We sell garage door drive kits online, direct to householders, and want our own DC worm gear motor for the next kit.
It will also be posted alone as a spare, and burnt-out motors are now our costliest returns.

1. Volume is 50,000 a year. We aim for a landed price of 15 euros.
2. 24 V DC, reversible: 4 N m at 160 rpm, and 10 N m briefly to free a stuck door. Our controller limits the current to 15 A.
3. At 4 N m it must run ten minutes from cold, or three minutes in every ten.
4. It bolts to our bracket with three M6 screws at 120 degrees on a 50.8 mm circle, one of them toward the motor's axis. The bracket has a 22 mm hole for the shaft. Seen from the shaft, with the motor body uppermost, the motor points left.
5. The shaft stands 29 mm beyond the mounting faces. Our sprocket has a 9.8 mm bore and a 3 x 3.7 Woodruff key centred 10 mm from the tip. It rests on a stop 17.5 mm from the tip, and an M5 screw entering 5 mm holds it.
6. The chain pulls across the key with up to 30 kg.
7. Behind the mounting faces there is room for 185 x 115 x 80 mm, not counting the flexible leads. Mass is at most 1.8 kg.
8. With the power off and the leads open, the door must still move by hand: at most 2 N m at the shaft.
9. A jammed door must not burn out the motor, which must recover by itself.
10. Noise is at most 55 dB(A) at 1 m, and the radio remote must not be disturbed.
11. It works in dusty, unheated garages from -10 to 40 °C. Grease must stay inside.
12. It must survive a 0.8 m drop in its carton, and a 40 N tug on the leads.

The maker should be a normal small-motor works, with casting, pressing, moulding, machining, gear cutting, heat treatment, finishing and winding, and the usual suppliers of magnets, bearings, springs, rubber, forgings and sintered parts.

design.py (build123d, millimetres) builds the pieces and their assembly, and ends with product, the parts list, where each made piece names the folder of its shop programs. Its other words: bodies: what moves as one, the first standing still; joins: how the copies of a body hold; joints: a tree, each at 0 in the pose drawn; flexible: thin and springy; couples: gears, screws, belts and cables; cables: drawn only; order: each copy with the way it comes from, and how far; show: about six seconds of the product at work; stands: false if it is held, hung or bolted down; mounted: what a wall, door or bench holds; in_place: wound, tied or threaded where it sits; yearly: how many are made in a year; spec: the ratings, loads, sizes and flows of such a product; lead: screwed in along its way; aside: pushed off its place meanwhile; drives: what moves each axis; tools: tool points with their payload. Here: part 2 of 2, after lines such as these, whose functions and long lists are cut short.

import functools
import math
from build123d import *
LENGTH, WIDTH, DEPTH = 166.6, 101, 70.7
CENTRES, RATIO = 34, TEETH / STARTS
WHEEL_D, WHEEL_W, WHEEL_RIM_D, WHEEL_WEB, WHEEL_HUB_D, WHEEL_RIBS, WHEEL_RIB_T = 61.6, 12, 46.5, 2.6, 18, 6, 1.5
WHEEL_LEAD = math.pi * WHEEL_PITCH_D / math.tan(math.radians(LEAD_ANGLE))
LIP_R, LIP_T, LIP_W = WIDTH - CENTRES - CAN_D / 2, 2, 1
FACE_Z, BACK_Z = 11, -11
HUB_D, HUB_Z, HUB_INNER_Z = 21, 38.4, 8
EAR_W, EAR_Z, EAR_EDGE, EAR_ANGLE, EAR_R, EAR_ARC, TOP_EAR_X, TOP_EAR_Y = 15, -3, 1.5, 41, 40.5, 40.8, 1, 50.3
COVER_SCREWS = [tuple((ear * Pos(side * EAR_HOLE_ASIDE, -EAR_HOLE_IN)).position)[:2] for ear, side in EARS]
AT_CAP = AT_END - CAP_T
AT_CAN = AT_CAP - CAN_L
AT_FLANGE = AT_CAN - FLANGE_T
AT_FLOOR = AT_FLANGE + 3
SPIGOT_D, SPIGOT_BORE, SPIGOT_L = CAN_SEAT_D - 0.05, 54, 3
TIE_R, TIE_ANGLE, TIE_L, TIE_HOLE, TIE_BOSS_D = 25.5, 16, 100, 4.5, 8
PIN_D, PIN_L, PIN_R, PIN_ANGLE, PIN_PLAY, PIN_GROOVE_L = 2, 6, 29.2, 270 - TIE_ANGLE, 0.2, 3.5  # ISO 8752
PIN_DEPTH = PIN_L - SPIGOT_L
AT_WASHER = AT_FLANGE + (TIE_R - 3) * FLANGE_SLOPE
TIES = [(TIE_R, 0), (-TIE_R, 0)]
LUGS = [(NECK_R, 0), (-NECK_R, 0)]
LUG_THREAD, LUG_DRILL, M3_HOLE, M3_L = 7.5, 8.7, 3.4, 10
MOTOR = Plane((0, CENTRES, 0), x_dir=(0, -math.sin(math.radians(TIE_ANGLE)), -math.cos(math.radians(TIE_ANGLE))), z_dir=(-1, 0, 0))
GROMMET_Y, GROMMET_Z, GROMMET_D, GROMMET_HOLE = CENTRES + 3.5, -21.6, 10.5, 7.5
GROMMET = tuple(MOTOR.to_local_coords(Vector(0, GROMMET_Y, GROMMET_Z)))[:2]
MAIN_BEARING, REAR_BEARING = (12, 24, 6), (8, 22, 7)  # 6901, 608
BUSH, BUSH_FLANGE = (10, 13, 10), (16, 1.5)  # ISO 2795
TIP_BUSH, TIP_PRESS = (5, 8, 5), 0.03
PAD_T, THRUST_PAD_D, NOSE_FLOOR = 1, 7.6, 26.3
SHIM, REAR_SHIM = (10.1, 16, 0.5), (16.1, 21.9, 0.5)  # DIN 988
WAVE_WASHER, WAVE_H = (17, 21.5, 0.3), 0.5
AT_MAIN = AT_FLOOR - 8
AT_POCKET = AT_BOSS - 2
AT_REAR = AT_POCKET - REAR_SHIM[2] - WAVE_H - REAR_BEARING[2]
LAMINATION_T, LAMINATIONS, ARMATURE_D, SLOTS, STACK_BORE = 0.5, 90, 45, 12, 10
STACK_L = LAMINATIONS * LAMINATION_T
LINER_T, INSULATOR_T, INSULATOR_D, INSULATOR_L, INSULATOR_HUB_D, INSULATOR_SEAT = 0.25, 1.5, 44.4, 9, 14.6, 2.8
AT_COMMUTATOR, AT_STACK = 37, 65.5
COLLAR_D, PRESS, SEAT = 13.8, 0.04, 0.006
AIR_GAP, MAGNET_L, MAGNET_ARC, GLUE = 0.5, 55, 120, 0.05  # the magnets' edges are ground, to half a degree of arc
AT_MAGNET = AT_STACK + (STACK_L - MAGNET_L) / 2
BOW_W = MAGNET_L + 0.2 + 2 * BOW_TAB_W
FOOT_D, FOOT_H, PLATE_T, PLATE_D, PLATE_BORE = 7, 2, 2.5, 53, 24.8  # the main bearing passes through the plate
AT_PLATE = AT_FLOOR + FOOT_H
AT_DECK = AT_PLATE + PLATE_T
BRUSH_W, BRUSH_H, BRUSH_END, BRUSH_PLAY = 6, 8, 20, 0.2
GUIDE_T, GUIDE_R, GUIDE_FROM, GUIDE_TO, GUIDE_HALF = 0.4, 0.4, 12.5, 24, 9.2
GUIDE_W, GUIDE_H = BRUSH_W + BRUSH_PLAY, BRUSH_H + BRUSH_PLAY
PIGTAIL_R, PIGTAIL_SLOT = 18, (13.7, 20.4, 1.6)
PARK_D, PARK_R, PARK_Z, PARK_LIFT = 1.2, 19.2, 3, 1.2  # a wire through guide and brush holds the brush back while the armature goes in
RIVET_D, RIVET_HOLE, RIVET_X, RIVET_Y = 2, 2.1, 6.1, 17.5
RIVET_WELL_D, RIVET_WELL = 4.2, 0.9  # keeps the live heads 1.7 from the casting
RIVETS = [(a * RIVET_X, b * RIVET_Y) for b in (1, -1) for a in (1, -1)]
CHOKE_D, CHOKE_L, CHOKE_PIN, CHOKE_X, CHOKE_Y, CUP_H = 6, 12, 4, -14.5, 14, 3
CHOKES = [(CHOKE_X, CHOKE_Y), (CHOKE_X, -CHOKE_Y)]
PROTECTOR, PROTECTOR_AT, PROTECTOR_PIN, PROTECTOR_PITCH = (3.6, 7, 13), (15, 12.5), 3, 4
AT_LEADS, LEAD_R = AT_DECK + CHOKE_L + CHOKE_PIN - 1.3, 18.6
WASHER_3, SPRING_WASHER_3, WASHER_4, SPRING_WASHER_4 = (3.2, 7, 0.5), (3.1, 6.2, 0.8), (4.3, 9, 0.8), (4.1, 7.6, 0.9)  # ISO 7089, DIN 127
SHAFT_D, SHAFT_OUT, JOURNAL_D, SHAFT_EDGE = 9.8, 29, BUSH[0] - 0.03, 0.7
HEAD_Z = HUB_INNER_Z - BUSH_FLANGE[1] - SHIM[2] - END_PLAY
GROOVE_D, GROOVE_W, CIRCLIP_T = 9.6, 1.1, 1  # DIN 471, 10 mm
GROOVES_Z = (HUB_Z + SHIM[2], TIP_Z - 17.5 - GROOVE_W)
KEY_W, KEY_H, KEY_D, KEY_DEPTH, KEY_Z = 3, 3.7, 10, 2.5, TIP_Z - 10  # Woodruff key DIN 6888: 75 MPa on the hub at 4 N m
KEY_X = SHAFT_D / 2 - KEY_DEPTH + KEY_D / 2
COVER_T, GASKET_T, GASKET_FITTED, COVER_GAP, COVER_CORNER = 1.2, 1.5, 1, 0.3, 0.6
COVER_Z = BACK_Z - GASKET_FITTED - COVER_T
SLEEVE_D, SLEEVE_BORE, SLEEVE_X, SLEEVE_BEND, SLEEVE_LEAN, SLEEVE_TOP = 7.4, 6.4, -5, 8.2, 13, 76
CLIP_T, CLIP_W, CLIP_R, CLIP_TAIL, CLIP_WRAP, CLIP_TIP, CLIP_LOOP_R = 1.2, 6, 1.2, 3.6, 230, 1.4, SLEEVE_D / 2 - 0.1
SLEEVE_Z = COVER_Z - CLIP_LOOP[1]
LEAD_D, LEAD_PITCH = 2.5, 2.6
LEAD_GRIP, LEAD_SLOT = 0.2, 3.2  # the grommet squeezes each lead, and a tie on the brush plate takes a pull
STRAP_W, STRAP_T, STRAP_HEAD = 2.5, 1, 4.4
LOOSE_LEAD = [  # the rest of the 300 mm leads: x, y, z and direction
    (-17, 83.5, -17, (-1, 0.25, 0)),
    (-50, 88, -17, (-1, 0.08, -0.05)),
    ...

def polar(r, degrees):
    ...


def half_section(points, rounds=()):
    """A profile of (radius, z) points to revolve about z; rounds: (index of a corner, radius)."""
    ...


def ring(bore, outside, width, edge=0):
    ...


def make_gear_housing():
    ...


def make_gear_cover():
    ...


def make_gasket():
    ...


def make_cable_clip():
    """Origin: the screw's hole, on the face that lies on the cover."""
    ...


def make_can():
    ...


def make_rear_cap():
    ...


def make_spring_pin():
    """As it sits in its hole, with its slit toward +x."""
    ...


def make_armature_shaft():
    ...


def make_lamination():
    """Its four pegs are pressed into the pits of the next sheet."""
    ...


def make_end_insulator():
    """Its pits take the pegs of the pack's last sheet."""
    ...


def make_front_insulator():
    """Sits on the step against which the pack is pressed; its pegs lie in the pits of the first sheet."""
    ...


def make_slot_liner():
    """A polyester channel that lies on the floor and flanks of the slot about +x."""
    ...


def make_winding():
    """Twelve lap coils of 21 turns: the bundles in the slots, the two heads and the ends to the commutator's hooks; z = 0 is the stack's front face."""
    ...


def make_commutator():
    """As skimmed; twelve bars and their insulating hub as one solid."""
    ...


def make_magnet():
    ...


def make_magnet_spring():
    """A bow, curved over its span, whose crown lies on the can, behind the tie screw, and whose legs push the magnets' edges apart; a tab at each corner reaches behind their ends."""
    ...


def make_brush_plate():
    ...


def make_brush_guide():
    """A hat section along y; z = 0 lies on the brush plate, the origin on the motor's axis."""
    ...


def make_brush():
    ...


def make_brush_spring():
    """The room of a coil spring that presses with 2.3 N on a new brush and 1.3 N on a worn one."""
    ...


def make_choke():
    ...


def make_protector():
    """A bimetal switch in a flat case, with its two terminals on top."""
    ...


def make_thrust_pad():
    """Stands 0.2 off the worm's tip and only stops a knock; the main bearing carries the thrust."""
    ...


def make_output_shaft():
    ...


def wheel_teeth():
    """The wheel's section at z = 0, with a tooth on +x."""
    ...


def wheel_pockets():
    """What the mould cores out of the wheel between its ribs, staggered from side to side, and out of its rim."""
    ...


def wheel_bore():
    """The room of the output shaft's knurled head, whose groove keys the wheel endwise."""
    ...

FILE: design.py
def make_worm_wheel():
    twist = 360 * WHEEL_W / WHEEL_LEAD
    section = Pos(0, 0, -WHEEL_W / 2) * Rot(0, 0, -twist / 2) * wheel_teeth()
    with BuildPart() as part:
        add(Solid.extrude_linear_with_rotation(section, (0, 0, -WHEEL_W / 2), (0, 0, WHEEL_W), twist))
        add(wheel_pockets(), mode=Mode.SUBTRACT)
        with Locations((0, 0, HEAD_Z)):
            Cylinder(WHEEL_HUB_D / 2 + 1, 1, align=(Align.CENTER, Align.CENTER, Align.MIN), mode=Mode.SUBTRACT)
        add(wheel_bore(), mode=Mode.SUBTRACT)
    return part.part


def make_key():
    """Origin: the centre of its arc; its flat top looks toward +x."""
    with BuildPart() as part:
        Cylinder(KEY_D / 2, KEY_W, rotation=(90, 0, 0))
        split(bisect_by=Plane.YZ.offset(KEY_H - KEY_D / 2), keep=Keep.BOTTOM)
        chamfer(part.faces().sort_by(Axis.X)[-1].edges().filter_by(Axis.Y), 0.3)
    return part.part


def make_circlip():
    """DIN 471 for a 10 mm shaft, its gap toward +x."""
    r = GROOVE_D / 2
    with BuildPart() as part:
        with BuildSketch():
            with Locations((-0.4, 0)):
                Circle(r + 1.4)
            with Locations(*[Rot(0, 0, angle) * Pos(r + 1.2, 0) for angle in (24, -24)]):
                RectangleRounded(4.2, 3, 1.2)
            Circle(r, mode=Mode.SUBTRACT)
            Rectangle(2 * r, 2, align=(Align.MIN, Align.CENTER), mode=Mode.SUBTRACT)
            with Locations(*[polar(r + 1.8, angle) for angle in (24, -24)]):
                Circle(0.75, mode=Mode.SUBTRACT)
        extrude(amount=CIRCLIP_T)
    return part.part


def make_output_bush():
    """z = 0 is the flange's underside."""
    with BuildPart() as part:
        bore, r, flange, t = BUSH[0] / 2, (BUSH[1] + PRESS) / 2, BUSH_FLANGE[0] / 2, BUSH_FLANGE[1]
        end = t - BUSH[2]
        revolve(half_section([(bore + 0.3, end), (r - 0.4, end), (r, end + 0.4), (r, 0), (flange, 0), (flange, t), (bore + 0.5, t), (bore, t - 0.5), (bore, end + 0.3)]), Axis.Z)
    return part.part


def make_tip_bush():
    return ring(TIP_BUSH[0], TIP_BUSH[1] + TIP_PRESS, TIP_BUSH[2], 0.3)


def make_shim():
    return ring(*SHIM)


def inner_ring(bore, outside, width):
    return ring(bore, bore + 0.32 * (outside - bore), width)


def outer_ring(bore, outside, width):
    """With the room of the balls and the recessed shields."""
    with BuildPart() as part:
        add(ring(bore + 0.32 * (outside - bore) + 0.6, outside, width))
        chamfer(part.edges().filter_by(GeomType.CIRCLE).group_by(SortBy.RADIUS)[-1], 0.3)
    return part.part


def make_wave_washer():
    """Three waves, squeezed from 0.9 to 0.5 for 30 N; rearward thrust lays it flat, at 1,100 MPa."""
    bore, outside, t = WAVE_WASHER
    swing, steps = (WAVE_H + 0.2 - t) / 2, 12
    with BuildPart() as part:
        sections = []
        for k in range(steps + 1):
            z = WAVE_H / 2 + swing * math.cos(2 * math.pi * k / steps)
            sections.append(Rot(0, 0, 120 * k / steps) * half_section([(bore / 2, z - t / 2), (outside / 2, z - t / 2), (outside / 2, z + t / 2), (bore / 2, z + t / 2)]).face())
        wave = Solid.make_loft([section.outer_wire() for section in sections])
        with PolarLocations(0, 3):
            add(wave)
    return part.part


def pan_screw(d, length, head_d, head_h):
    """ISO 7045; z = 0 is the face under the head."""
    with BuildPart() as part:
        with BuildSketch(Plane.XZ):
            with BuildLine():
                Polyline((0.29 * head_d, head_h), (0, head_h), (0, -length), (0.38 * d, -length), (d / 2, 0.12 * d - length), (d / 2, 0), (head_d / 2, 0), (head_d / 2, 0.42 * head_h))
                RadiusArc((head_d / 2, 0.42 * head_h), (0.29 * head_d, head_h), -0.7 * head_h)
            make_face()
        revolve(axis=Axis.Z)
        for angle in (0, 90):
            with BuildSketch(Plane.XZ.rotated((0, 0, angle))):
                Polygon((-0.26 * head_d, head_h), (-0.08 * head_d, 0.35 * head_h), (0.08 * head_d, 0.35 * head_h), (0.26 * head_d, head_h), align=None)
            extrude(amount=0.11 * d, both=True, mode=Mode.SUBTRACT)
    return part.part


def make_spring_washer(bore, outside, thickness):
    with BuildPart() as part:
        add(ring(bore, outside, thickness))
        Box(outside, 0.4, thickness, align=(Align.MIN, Align.CENTER, Align.MIN), mode=Mode.SUBTRACT)
    return part.part


def make_rivet():
    grip, r = PLATE_T - RIVET_WELL + GUIDE_T, RIVET_D / 2
    with BuildPart() as part:
        with BuildSketch(Plane.XZ):
            with BuildLine():
                RadiusArc((0, 1.2), (1.75, 0), 1.9)
                Polyline((1.75, 0), (r, 0), (r, -grip), (1.75, -grip))
                RadiusArc((1.75, -grip), (0, -grip - 1.2), 1.9)
                Line((0, -grip - 1.2), (0, 1.2))
            make_face()
        revolve(axis=Axis.Z)
    return part.part


def make_grommet():
    """z = 0 is the inside of the flange; the two leads lie along x."""
    with BuildPart() as part:
        hole, wall = (GROMMET_HOLE + LEAD_GRIP) / 2, AT_FLOOR - AT_FLANGE - 0.2
        points = [(0, 1.3), (hole + 0.1, 1.3), (hole + 0.6, 0), (hole, 0), (hole, -wall), (GROMMET_D / 2, -wall), (GROMMET_D / 2, -wall - 1.8), (0, -wall - 1.8)]
        revolve(half_section(points, [(6, 1.5)]), Axis.Z)
        with GridLocations(LEAD_PITCH, 0, 2, 1):
            Hole((LEAD_D - LEAD_GRIP) / 2)
    return part.part


def make_cable_tie():
    """Drawn tight round the two leads, which lie along x."""
    with BuildPart() as part:
        with BuildSketch():
            SlotCenterToCenter(LEAD_PITCH, LEAD_D + 2 * STRAP_T)
            SlotCenterToCenter(LEAD_PITCH, LEAD_D, mode=Mode.SUBTRACT)
        extrude(amount=STRAP_W)
        with BuildSketch():
            with Locations((0, -(LEAD_D + STRAP_T) / 2)):
                RectangleRounded(STRAP_HEAD, STRAP_HEAD - STRAP_T, 0.6, align=(Align.CENTER, Align.MAX))
        extrude(amount=STRAP_HEAD)
        # the head's passage for the strap's end
        with Locations((0, -LEAD_D / 2 - STRAP_T, STRAP_HEAD / 2)):
            Box(STRAP_W, STRAP_HEAD, STRAP_W + 0.2, align=(Align.CENTER, Align.MAX, Align.CENTER), mode=Mode.SUBTRACT)
    return part.part


@functools.cache
def sleeve_path():
    """From the grommet along the back of the gearbox, and up under the clip."""
    start, turn = -AT_FLANGE + 2, SLEEVE_X - SLEEVE_BEND
    middle = ((start + turn) / 2, GROMMET_Y, (GROMMET_Z + SLEEVE_Z) / 2)
    clip_top = TOP_EAR_Y + 1
    lean = (SLEEVE_TOP - clip_top) * math.tan(math.radians(SLEEVE_LEAN / 2))
    with BuildLine() as path:
        first = TangentArc((start, GROMMET_Y, GROMMET_Z), middle, tangent=(1, 0, 0))
        TangentArc(middle, (turn, GROMMET_Y, SLEEVE_Z), tangent=first % 1)
        TangentArc((turn, GROMMET_Y, SLEEVE_Z), (SLEEVE_X, GROMMET_Y + SLEEVE_BEND, SLEEVE_Z), tangent=(1, 0, 0))
        Line((SLEEVE_X, GROMMET_Y + SLEEVE_BEND, SLEEVE_Z), (SLEEVE_X, clip_top, SLEEVE_Z))
        TangentArc((SLEEVE_X, clip_top, SLEEVE_Z), (SLEEVE_X - lean, SLEEVE_TOP, SLEEVE_Z), tangent=(0, 1, 0))
    return path.wire()


def make_sleeve():
    path = sleeve_path()
    with BuildPart() as part:
        with BuildSketch(Plane(path @ 0, z_dir=path % 0)):
            Circle(SLEEVE_D / 2)
            Circle(SLEEVE_BORE / 2, mode=Mode.SUBTRACT)
        sweep(path=path)
    return part.part


# Places in the product
BOX = Pos(0, 0, LIP_R) * Rot(90, 0, 0)
ON_COVER = BOX * Pos(0, 0, COVER_Z)
FLIP = Rot(180, 0, 0)
SIDES = [Rot(0, 0, 0), Rot(0, 0, 180)]
ON_EARS = [ON_COVER * Pos(x, y, -CLIP_T * (k == 0)) * FLIP for k, (x, y) in enumerate(COVER_SCREWS)]


def at(station, x=0, y=0):
    return BOX * MOTOR.location * Pos(x, y, station)


def stop(place, point, way, body="frame"):
    """A point of a cable, and its direction there, from the frame of place."""
    spot = (place * Pos(*point)).position
    return [body, [round(v, 2) for v in spot], [round(v, 3) for v in ((place * Pos(*point) * Pos(*way)).position - spot).normalized()]]


def protector_terminal(side):
    return PROTECTOR_AT[0], PROTECTOR_AT[1] + side * PROTECTOR_PITCH / 2


def supply_lead(side):
    """Through the grommet and the sleeve to its free end; side: 1 the red one from a choke, -1 the black one from the protector."""
    aside, top, bend = side * LEAD_PITCH / 2, AT_LEADS, 8.5
    hole = MOTOR.to_local_coords(Vector(0, GROMMET_Y, GROMMET_Z + aside))
    way = Vector(*polar(1, 222 if side > 0 else 92))
    knee = hole + way * bend
    if side > 0:
        stops = [stop(at(top), CHOKES[1], (1, -0.6)), stop(at(top), (0, -LEAD_R), (1, 0.05))]
    else:
        stops = [stop(at(top), protector_terminal(-1), (0.6, -0.8))]
    stops += [stop(at(top), knee, -way), stop(at(top - bend), hole, (0, 0, -1)), stop(at(AT_FLOOR), hole, (0, 0, -1))]
    path = sleeve_path()
    for edge in path.order_edges():
        stops += [stop(BOX, edge @ t + (0, 0, aside), edge % t) for t in (0, 0.5)]
    stops.append(stop(BOX, path @ 1 + (0, 0, aside), path % 1))
    for x, y, z, way in LOOSE_LEAD:
        stops.append(stop(BOX, (x, y, z + aside), way))
    return stops


def protector_link():
    """From the protector over the brush guide to the other choke."""
    place = at(AT_LEADS)
    return [stop(place, protector_terminal(1), (-1, 0.55)), stop(place, (0, LEAD_R), (-1, 0)), stop(place, CHOKES[0], (-1, -0.6))]


def pigtail(side):
    """From the brush to its guide's foot."""
    place, high, foot = at(AT_DECK) * side, GUIDE_H + GUIDE_T + 0.8, (-RIVET_X, RIVET_Y + 4)
    return [stop(place, (0, PIGTAIL_R, BRUSH_H), (0, 0, 1)), stop(place, (0, PIGTAIL_R, high), (0, 0, 1)), stop(place, (foot[0] / 2, (PIGTAIL_R + foot[1]) / 2, high + 3.5), (foot[0], foot[1] - PIGTAIL_R, 0)),
            stop(place, (*foot, high), (0, 0, -1)), stop(place, (*foot, GUIDE_T), (0, 0, -1))]


def choke_wire(x, y):
    """From the choke to the wall of its brush guide."""
    return [stop(at(AT_DECK + CUP_H + 1.5), (end, y), (1, 0)) for end in (x + CHOKE_D / 2, -GUIDE_W / 2 - GUIDE_T)]


if __name__ == "__main__":
    bush, shim, circlip, screw = make_output_bush(), make_shim(), make_circlip(), pan_screw(3, M3_L, 5.6, 2.4)
    lamination, liner, magnet, bow, pin = make_lamination(), make_slot_liner(), make_magnet(), make_magnet_spring(), make_spring_pin()
    guide, brush, spring, choke, rivet = make_brush_guide(), make_brush(), make_brush_spring(), make_choke(), make_rivet()
    tie_screw, washer, spring_washer = pan_screw(4, TIE_L, 8, 3.1), ring(*WASHER_4), make_spring_washer(*SPRING_WASHER_4)
    plate_washer, cover_washer = ring(*WASHER_3), make_spring_washer(*SPRING_WASHER_3)
    assembly = Compound(children=[
        BOX * make_gear_housing(),  # Gear housing-1
        BOX * Pos(0, 0, BACK_Z - (GASKET_T + GASKET_FITTED) / 2) * make_gasket(),  # Gasket-1
        ON_COVER * make_gear_cover(),  # Gear cover-1
        ON_COVER * Pos(*COVER_SCREWS[0]) * FLIP * make_cable_clip(),  # Cable clip-1
        *[place * cover_washer for place in ON_EARS],  # Cover washer
        *[place * Pos(0, 0, SPRING_WASHER_3[2]) * screw for place in ON_EARS],  # Cover screw
        BOX * make_sleeve(),  # Sleeve-1
        at(AT_FLOOR, *GROMMET) * Rot(0, 0, -TIE_ANGLE) * make_grommet(),  # Grommet-1
        at(AT_DECK, *GROMMET) * Rot(0, 0, -TIE_ANGLE) * make_cable_tie(),  # Cable tie-1
        at(AT_CAN) * Rot(0, 0, PIN_ANGLE) * make_can(),  # Can-1
        *[at(station, *polar(PIN_R, PIN_ANGLE)) * Rot(0, 0, PIN_ANGLE + 180) * pin for station in (AT_CAN - PIN_DEPTH, AT_CAP - SPIGOT_L)],  # Spring pin
        *[at(AT_MAGNET) * side * Rot(0, 0, 90 - MAGNET_ARC / 2) * magnet for side in SIDES],  # Magnet
        *[at(AT_MAGNET + (MAGNET_L - BOW_W) / 2) * side * bow for side in SIDES],  # Magnet spring
        at(AT_CAP) * make_rear_cap(),  # Rear cap-1
        *[at(AT_WASHER, x, y) * FLIP * washer for x, y in TIES],  # Washer
        *[at(AT_WASHER - WASHER_4[2], x, y) * FLIP * spring_washer for x, y in TIES],  # Spring washer
        *[at(AT_WASHER - WASHER_4[2] - SPRING_WASHER_4[2], x, y) * FLIP * tie_screw for x, y in TIES],  # Tie screw
        at(AT_MAIN) * outer_ring(*MAIN_BEARING),  # Main bearing outer ring-1
        at(AT_MAIN) * inner_ring(*MAIN_BEARING),  # Main bearing inner ring-1
        at(AT_REAR) * outer_ring(*REAR_BEARING),  # Rear bearing outer ring-1
        at(AT_REAR) * inner_ring(*REAR_BEARING),  # Rear bearing inner ring-1
        at(AT_REAR + REAR_BEARING[2]) * make_wave_washer(),  # Wave washer-1
        at(AT_POCKET - REAR_SHIM[2]) * ring(*REAR_SHIM),  # Rear shim-1
        at(-NOSE_FLOOR) * make_thrust_pad(),  # Thrust pad-1
        at(-NOSE_FLOOR + PAD_T) * make_tip_bush(),  # Tip bush-1
        at(AT_PLATE) * make_brush_plate(),  # Brush plate-1
        *[at(AT_DECK, x, y) * plate_washer for x, y in LUGS],  # Plate washer
        *[at(AT_DECK + WASHER_3[2], x, y) * screw for x, y in LUGS],  # Plate screw
        *[at(AT_DECK) * side * guide for side in SIDES],  # Brush guide
        *[at(AT_DECK + GUIDE_T, x, y) * rivet for x, y in RIVETS],  # Rivet
        *[at(AT_DECK + BRUSH_PLAY / 2) * side * brush for side in SIDES],  # Brush
        *[at(AT_DECK + GUIDE_H / 2) * side * Pos(0, BRUSH_END) * Rot(-90, 0, 0) * spring for side in SIDES],  # Brush spring
        *[at(AT_DECK, x, y) * choke for x, y in CHOKES],  # Choke
        at(AT_DECK, *PROTECTOR_AT) * make_protector(),  # Thermal protector-1
        at(0) * Rot(0, 0, 90 - TIE_ANGLE) * make_armature_shaft(),  # Armature shaft-1
        at(AT_COMMUTATOR) * Rot(0, 0, 180 / SLOTS) * make_commutator(),  # Commutator-1
        *[at(AT_STACK + k * LAMINATION_T) * lamination for k in range(LAMINATIONS)],  # Lamination
        at(AT_STACK) * FLIP * make_front_insulator(),  # Front insulator-1
        at(AT_STACK + STACK_L) * make_end_insulator(),  # End insulator-1
        *[at(AT_STACK - INSULATOR_T) * Rot(0, 0, 360 * (k + 0.5) / SLOTS) * liner for k in range(SLOTS)],  # Slot liner
        at(AT_STACK) * Rot(0, 0, 180 / SLOTS) * make_winding(),  # Winding-1
        BOX * Pos(0, 0, HUB_INNER_Z) * FLIP * bush,  # Output bush-1
        BOX * Pos(0, 0, HUB_Z - BUSH_FLANGE[1]) * bush,  # Output bush-2
        BOX * Rot(0, 0, 180) * make_output_shaft(),  # Output shaft-1
        BOX * Rot(0, 0, 90) * make_worm_wheel(),  # Worm wheel-1
        *[BOX * Pos(0, 0, z) * shim for z in (HEAD_Z, HUB_Z)],  # Shim
        *[BOX * Pos(0, 0, z + (GROOVE_W - CIRCLIP_T) / 2) * Rot(0, 0, 180) * circlip for z in GROOVES_Z],  # Circlip
        BOX * Rot(0, 0, 180) * Pos(KEY_X, 0, KEY_Z) * make_key(),  # Key-1
    ])


def copies(name, count):
    return [f"{name}-{k + 1}" for k in range(count)]


def put(names, way, travel):
    return {"put": [names] if isinstance(names, str) else names, "from": list(way), "travel": travel}


FROM_REAR, FROM_NOSE, FROM_FRONT, FROM_COVER = (-1, 0, 0), (1, 0, 0), (0, -1, 0), (0, 1, 0)
WORM_AXIS_Z, ACROSS, OUTWARD = LIP_R + CENTRES, at(0, 1).position - at(0).position, at(0, 0, 1).position - at(0).position
STACK, LINERS = copies("Lamination", LAMINATIONS), copies("Slot liner", SLOTS)

product = {
    "name": "63 mm DC worm gear motor, left-hand",
    "yearly": 50000,
    "pieces": {
        "Gear housing": {"folder": "gear_housing", "material": "aluminium A380", "finish": "aluminium"},
        "Rear cap": {"folder": "rear_cap", "material": "aluminium A380", "finish": "aluminium"},
        "Can": {"folder": "can", "material": "mild steel S235", "finish": "black paint"},
        "Gear cover": {"folder": "gear_cover", "material": "steel DC01", "finish": "black paint"},
        "Gasket": {"folder": "gasket", "material": "foam", "finish": "grey rubber"},  # closed-cell NBR sponge, squeezed by a third
        "Cable clip": {"folder": "cable_clip", "material": "steel DC01", "finish": "zinc steel"},
        "Armature shaft": {"folder": "armature_shaft", "material": "steel C45", "finish": "steel"},
        "Lamination": {"folder": "lamination", "material": "electrical steel M400-50A", "finish": "steel"},
        "End insulator": {"folder": "end_insulator", "material": "PA6-GF30", "finish": "white plastic"},
        "Front insulator": {"folder": "front_insulator", "material": "PA6-GF30", "finish": "white plastic"},
        "Magnet spring": {"folder": "magnet_spring", "material": "spring steel", "finish": "blackened steel", "flexible": True},
        "Thrust pad": {"folder": "thrust_pad", "material": "spring steel", "finish": "steel"},
        "Brush plate": {"folder": "brush_plate", "material": "PA6-GF30 V0", "finish": "black plastic"},
        "Brush guide": {"folder": "brush_guide", "material": "brass C260", "finish": "brass"},
        "Brush spring": {"folder": "brush_spring", "material": "stainless steel 304", "finish": "stainless steel"},
        "Output shaft": {"folder": "output_shaft", "material": "steel C45", "finish": "blackened steel"},
        "Worm wheel": {"folder": "worm_wheel", "material": "acetal (POM)", "finish": "#efe8d2 plastic"},
        "Magnet": {"bought": "ferrite arc magnet Y30H-2, 56 x 46 x 55, 120 degrees", "material": "ferrite", "finish": "#3a3a3c plastic", "grams": 70},
        # Only the wire is bought; the maker winds it on the stack and varnishes it
        "Winding": {"bought": "enamelled copper wire 0.67, class F, 44 m, armature winding 24 V 80 W", "material": "copper", "finish": "copper", "grams": 140},
        "Slot liner": {"bought": "creased slot liner, polyester film 0.25", "material": "PET", "finish": "white plastic", "grams": 0.3},
        "Commutator": {"bought": "hook commutator 23 x 12 x 16, 12 bars, with 0.3 of skimming stock", "material": "copper", "finish": "copper", "grams": 22},
        "Brush": {"bought": "copper-graphite carbon brush 6 x 8 x 9 with pigtail and parking hole", "material": "carbon", "finish": "#303030 plastic", "grams": 1.5},
        "Choke": {"bought": "rod-core suppression choke 1.5 uH 15 A", "material": "copper", "finish": "copper", "grams": 2},
        "Thermal protector": {"bought": "bimetal motor protector 24 V DC, self-resetting: carries 6 A, opens at 120 C or after 15 s at 15 A", "material": "steel DC01", "finish": "zinc steel", "grams": 1.5},
        "Main bearing outer ring": {"bought": "BEARING 6901"},
        "Main bearing inner ring": {"bought": "BEARING 6901"},
        "Rear bearing outer ring": {"bought": "BEARING 608"},
        "Rear bearing inner ring": {"bought": "BEARING 608"},
        "Wave washer": {"bought": "bearing preload wave washer 17 x 21.5 x 0.3, free height 0.9", "material": "spring steel", "finish": "blackened steel", "grams": 0.3, "flexible": True},
        "Output bush": {"bought": "oiled sintered bronze flanged bush ISO 2795 10 x 13 x 10", "material": "sintered bronze", "finish": "bronze", "grams": 4.3},
        "Tip bush": {"bought": "oiled sintered bronze bush ISO 2795 5 x 8 x 5", "material": "sintered bronze", "finish": "bronze", "grams": 1},
        "Shim": {"bought": "shim washer DIN 988 10 x 16 x 0.5", "material": "spring steel", "finish": "steel", "grams": 0.5},
        "Rear shim": {"bought": "shim washer DIN 988 16 x 22 x 0.5", "material": "spring steel", "finish": "steel", "grams": 0.7},
        "Circlip": {"bought": "circlip DIN 471 10 x 1", "material": "spring steel", "finish": "blackened steel", "grams": 0.4, "flexible": True},
        "Spring pin": {"bought": "slotted spring pin ISO 8752 2 x 6", "material": "spring steel", "finish": "blackened steel", "grams": 0.1},
        "Key": {"bought": "Woodruff key DIN 6888 3 x 3.7", "material": "steel C45", "finish": "steel", "grams": 0.6},
        "Tie screw": {"bought": "pan head motor tie screw M4 x 100, cross recess, yellow zinc", "material": "bolt steel 23MnB4", "finish": "#cfc59b paint", "grams": 10,
                      "threads": [{"male": True, "d": 4, "pitch": 0.7, "from": [0, 0, 25 - TIE_L], "to": [0, 0, -TIE_L]}]},
        "Washer": {"bought": "ISO7089 M4"},
        "Spring washer": {"bought": "spring lock washer DIN 127 M4", "material": "spring steel", "finish": "zinc steel", "grams": 0.2},
        "Cover screw": {"bought": "ISO7045 M3x10"},
        "Cover washer": {"bought": "spring lock washer DIN 127 M3", "material": "spring steel", "finish": "zinc steel", "grams": 0.1},
        "Plate screw": {"bought": "ISO7045 M3x10"},
        "Plate washer": {"bought": "ISO7089 M3"},
        "Rivet": {"bought": "RIVET 2x2"},
        "Grommet": {"bought": "rubber grommet with two bores of 2.3, for a 7.5 hole", "material": "rubber NBR", "finish": "black rubber", "grams": 0.4},
        "Cable tie": {"bought": "heat-stabilised nylon cable tie 2.5 x 1", "material": "PA6", "finish": "white plastic", "grams": 0.1, "flexible": True},
        "Sleeve": {"bought": "soft PVC cable sleeve 6.4 x 0.5, 60 long, 105 C, VW-1", "material": "PVC", "finish": "black plastic", "grams": 0.9, "flexible": True},
    },
    # The brushes slide 3.8 as they wear, and the shims are only carried round by friction: none has a joint of its own
    "bodies": {
        "frame": ["Gear housing-1"],
        "output": ["Output shaft-1", "Worm wheel-1", "Key-1", *copies("Circlip", 2), *copies("Shim", 2)],
        "armature": ["Armature shaft-1", "Commutator-1", "Winding-1", *STACK, *LINERS, "Front insulator-1", "End insulator-1", "Main bearing inner ring-1", "Rear bearing inner ring-1"],
    },
    "joins": [
        *[[bush, "Gear housing-1", "press"] for bush in ("Output bush-1", "Output bush-2", "Tip bush-1")],
        *[[magnet, "Can-1", "glue"] for magnet in copies("Magnet", 2)],
        *[[piece, "Brush plate-1", "glue"] for piece in (*copies("Choke", 2), "Thermal protector-1")],
        ["Spring pin-1", "Gear housing-1", "press"],
        ["Spring pin-2", "Rear cap-1", "press"],
        *[[screw, "Gear housing-1", "glue"] for screw in copies("Plate screw", 2) + copies("Cover screw", 3)],  # medium thread locker
        ["Grommet-1", "Gear housing-1", "snap"],
        *[[piece, "Armature shaft-1", "press"] for piece in ("Commutator-1", *STACK, "Front insulator-1", "End insulator-1", "Main bearing inner ring-1", "Rear bearing inner ring-1")],
        ["Winding-1", "Commutator-1", "weld"],  # fused under the hooks
        ["Worm wheel-1", "Output shaft-1", "overmould"],
        ["Key-1", "Output shaft-1", "press"],
        *[[circlip, "Output shaft-1", "snap"] for circlip in copies("Circlip", 2)],
    ],
    "joints": [
        {"name": "output", "type": "hinge", "on": "frame", "moves": "output", "at": [0, -HUB_Z, LIP_R], "axis": [0, -1, 0]},
        {"name": "armature", "type": "hinge", "on": "frame", "moves": "armature", "at": [-AT_FLOOR, 0, WORM_AXIS_Z], "axis": [-1, 0, 0]},
    ],
    "couples": [{"follows": "armature", "drive": "output", "ratio": -RATIO, "between": ["Armature shaft-1", "Worm wheel-1"]}],
    # 504 conductors in 0.79 mWb (under 1.7 T in the can's wall) give 0.063 N m/A. Warm, with the brushes, 5.1 A drops 4.3 V: 2,980 rpm.
    # Less 0.02 N m of friction, x 18.5 x 72% for mesh and bushes: 4 N m at 160 rpm. At the host's limit of 15 A, 10 N m need only 59%. The worm does not lock itself.
    # Duty: 4 N m loses 55 W, and is for 10 minutes from cold (S2) or 3 minutes in 10 (S3); 1.5 N m loses 22 W, and is for good. The case rises 45 K at most.
    "drives": [{"joint": "output", "by": ["Magnet-1", "Winding-1"], "rated": 4, "peak": 10, "speed": 960}],
    # The payload is what the shaft bears across its key; the load that it turns is the 4 N m under spec.
    "tools": [{"on": "Output shaft-1", "at": [0, -KEY_Z, LIP_R], "payload_kg": 30}],
    # Supply: one rail, 24 V DC from the host's reversing bridge, 5.1 A rated and 15 A peak; the host has the fuse and the stop button.
    # Motor: red lead (1 mm2), choke, brush guide, pigtail, brush, commutator, winding, back the same way to the second choke, then link, thermal protector and black lead.
    # The protector opens in a jam before the winding has gained 45 K. Leads, link, choke wires and pigtails are soldered at their ends. There is no brake, encoder, sensor or board.
    "cables": [
        {"d": LEAD_D, "finish": "#e0262c plastic", "through": supply_lead(1)},
        {"d": LEAD_D, "finish": "black plastic", "through": supply_lead(-1)},
        {"d": LEAD_D, "finish": "black plastic", "through": protector_link()},
        *[{"d": 1, "finish": "copper", "through": pigtail(side)} for side in SIDES],
        *[{"d": 1, "finish": "copper", "through": choke_wire(x, y)} for x, y in CHOKES],
    ],
    "order": [
        {"put": ["Gear housing-1"]},
        put("Output bush-1", FROM_COVER, 45),
        put("Output bush-2", FROM_FRONT, 15),  # the bores of both are then sized in line with a mandrel, to 10 H7
        put("Thrust pad-1", FROM_REAR, 70),
        put("Tip bush-1", FROM_REAR, 70),  # on a mandrel, which leaves its bore sized to 5 H7
        put("Grommet-1", FROM_NOSE, 70),
        put("Spring pin-1", FROM_REAR, 10),
        {"group": "brush gear", "steps": [
            {"put": ["Brush plate-1"]},
            put(copies("Brush", 2), FROM_REAR, 15),
            put(copies("Brush spring", 2), FROM_REAR, 15),
            put(copies("Brush guide", 2), FROM_REAR, 15),
            put(copies("Rivet", 4), FROM_REAR, 15),  # their second heads are set in the plate's wells
            put(copies("Choke", 2), FROM_REAR, 15),
            put("Thermal protector-1", FROM_REAR, 20),
        ]},
        put("@brush gear", FROM_REAR, 10),
        put(copies("Plate washer", 2), FROM_REAR, 30),
        put(copies("Plate screw", 2), FROM_REAR, 30),  # 0.3 N m, which is 15 MPa under the washers; they hold only the brush gear
        {"put": ["Cable tie-1"], "in_place": "tied"},
        {"group": "core", "steps": [
            {"put": [STACK[0]]},
            *[put(lamination, FROM_REAR, 5) for lamination in STACK[1:]],  # in the die, which delivers the pack
            put("Front insulator-1", FROM_NOSE, 5),
            put("End insulator-1", FROM_REAR, 5),
        ]},
        {"group": "armature", "steps": [
            {"put": ["Armature shaft-1"]},
            put("Commutator-1", FROM_REAR, 95),
            put("@core", FROM_REAR, 75),  # until the first sheet meets the shaft's step
            put(LINERS, FROM_REAR, 70),
            # Wound, fused and varnished, the armature runs on its ground journals: the commutator is skimmed to 0.01 of run-out,
            # and it is balanced to G6.3 with putty on the coil heads, which is no piece
            {"put": ["Winding-1"], "in_place": "wound"},
            put(["Main bearing outer ring-1", "Main bearing inner ring-1"], FROM_NOSE, 60),
            put(["Rear bearing outer ring-1", "Rear bearing inner ring-1"], FROM_REAR, 10),
        ]},
        # It slides in with the brushes parked; their two wires are then drawn out sideways, over the spigot
        {**put("@armature", FROM_REAR, 85), "aside": {f"Brush-{k}": list(side * PARK_LIFT * OUTWARD) for k, side in ((1, 1), (2, -1))}},
        {"group": "field", "steps": [
            {"put": ["Can-1"]},
            put(copies("Magnet", 2), FROM_REAR, 65),  # on a mandrel that takes its angle from the can's groove and its depth from the can's end
            *[{"put": [f"Magnet spring-{k}"], "path": [list(side * 12 * ACROSS), [-80, 0, 0]]} for k, side in ((1, -1), (2, 1))],
        ]},
        put("@field", FROM_REAR, 95),
        {"group": "cap", "steps": [
            {"put": ["Rear cap-1"]},
            put("Spring pin-2", FROM_NOSE, 10),
            put("Rear shim-1", FROM_NOSE, 15),  # picked in steps of 0.1, so that the wave washer closes after 0.1 to 0.2
            put("Wave washer-1", FROM_NOSE, 15),  # both are held by a dab of grease
        ]},
        put("@cap", FROM_REAR, 15),
        put(copies("Washer", 2), FROM_NOSE, 70),
        put(copies("Spring washer", 2), FROM_NOSE, 70),
        put(copies("Tie screw", 2), FROM_NOSE, 170),
        {"group": "wheel", "steps": [
            {"put": ["Output shaft-1"]},
            put("Worm wheel-1", FROM_FRONT, 80),  # it is moulded on the shaft and hobbed there, not slid on
            put("Shim-1", FROM_FRONT, 65),
        ]},
        {**put("@wheel", FROM_COVER, 105), "lead": WHEEL_LEAD, "at": [0, 0, LIP_R]},  # into 15 g of grease, which is no piece
        put("Shim-2", FROM_FRONT, 35),  # picked in steps of 0.1 for an end play of 0.1 to 0.2
        put("Circlip-1", FROM_FRONT, 35),
        put("Circlip-2", FROM_FRONT, 25),
        put("Key-1", FROM_REAR, 10),
        put("Gasket-1", FROM_COVER, 25),
        put("Gear cover-1", FROM_COVER, 25),
        {"put": ["Sleeve-1"], "in_place": "threaded"},
        put("Cable clip-1", FROM_COVER, 20),
        put(copies("Cover washer", 3), FROM_COVER, 25),
        put(copies("Cover screw", 3), FROM_COVER, 25),
    ],
    "show": [{"move": {"output": 360}, "seconds": 3, "steady": True}, {"move": {"output": 0}, "seconds": 3, "steady": True}],
    "stands": False,
    "mounted": ["Gear housing-1"],
    "spec": {"grams": 1500, "volts": 24, "watts": 122, "size": [LENGTH, DEPTH + SHAFT_OUT, None], "loads": [{"joint": "output", "newton_metres": 4}], "mates": [["Gear housing-1", "PCD 50.8"], ["Gear housing-1", "M6"], ["Output shaft-1", "M5"]]},
}
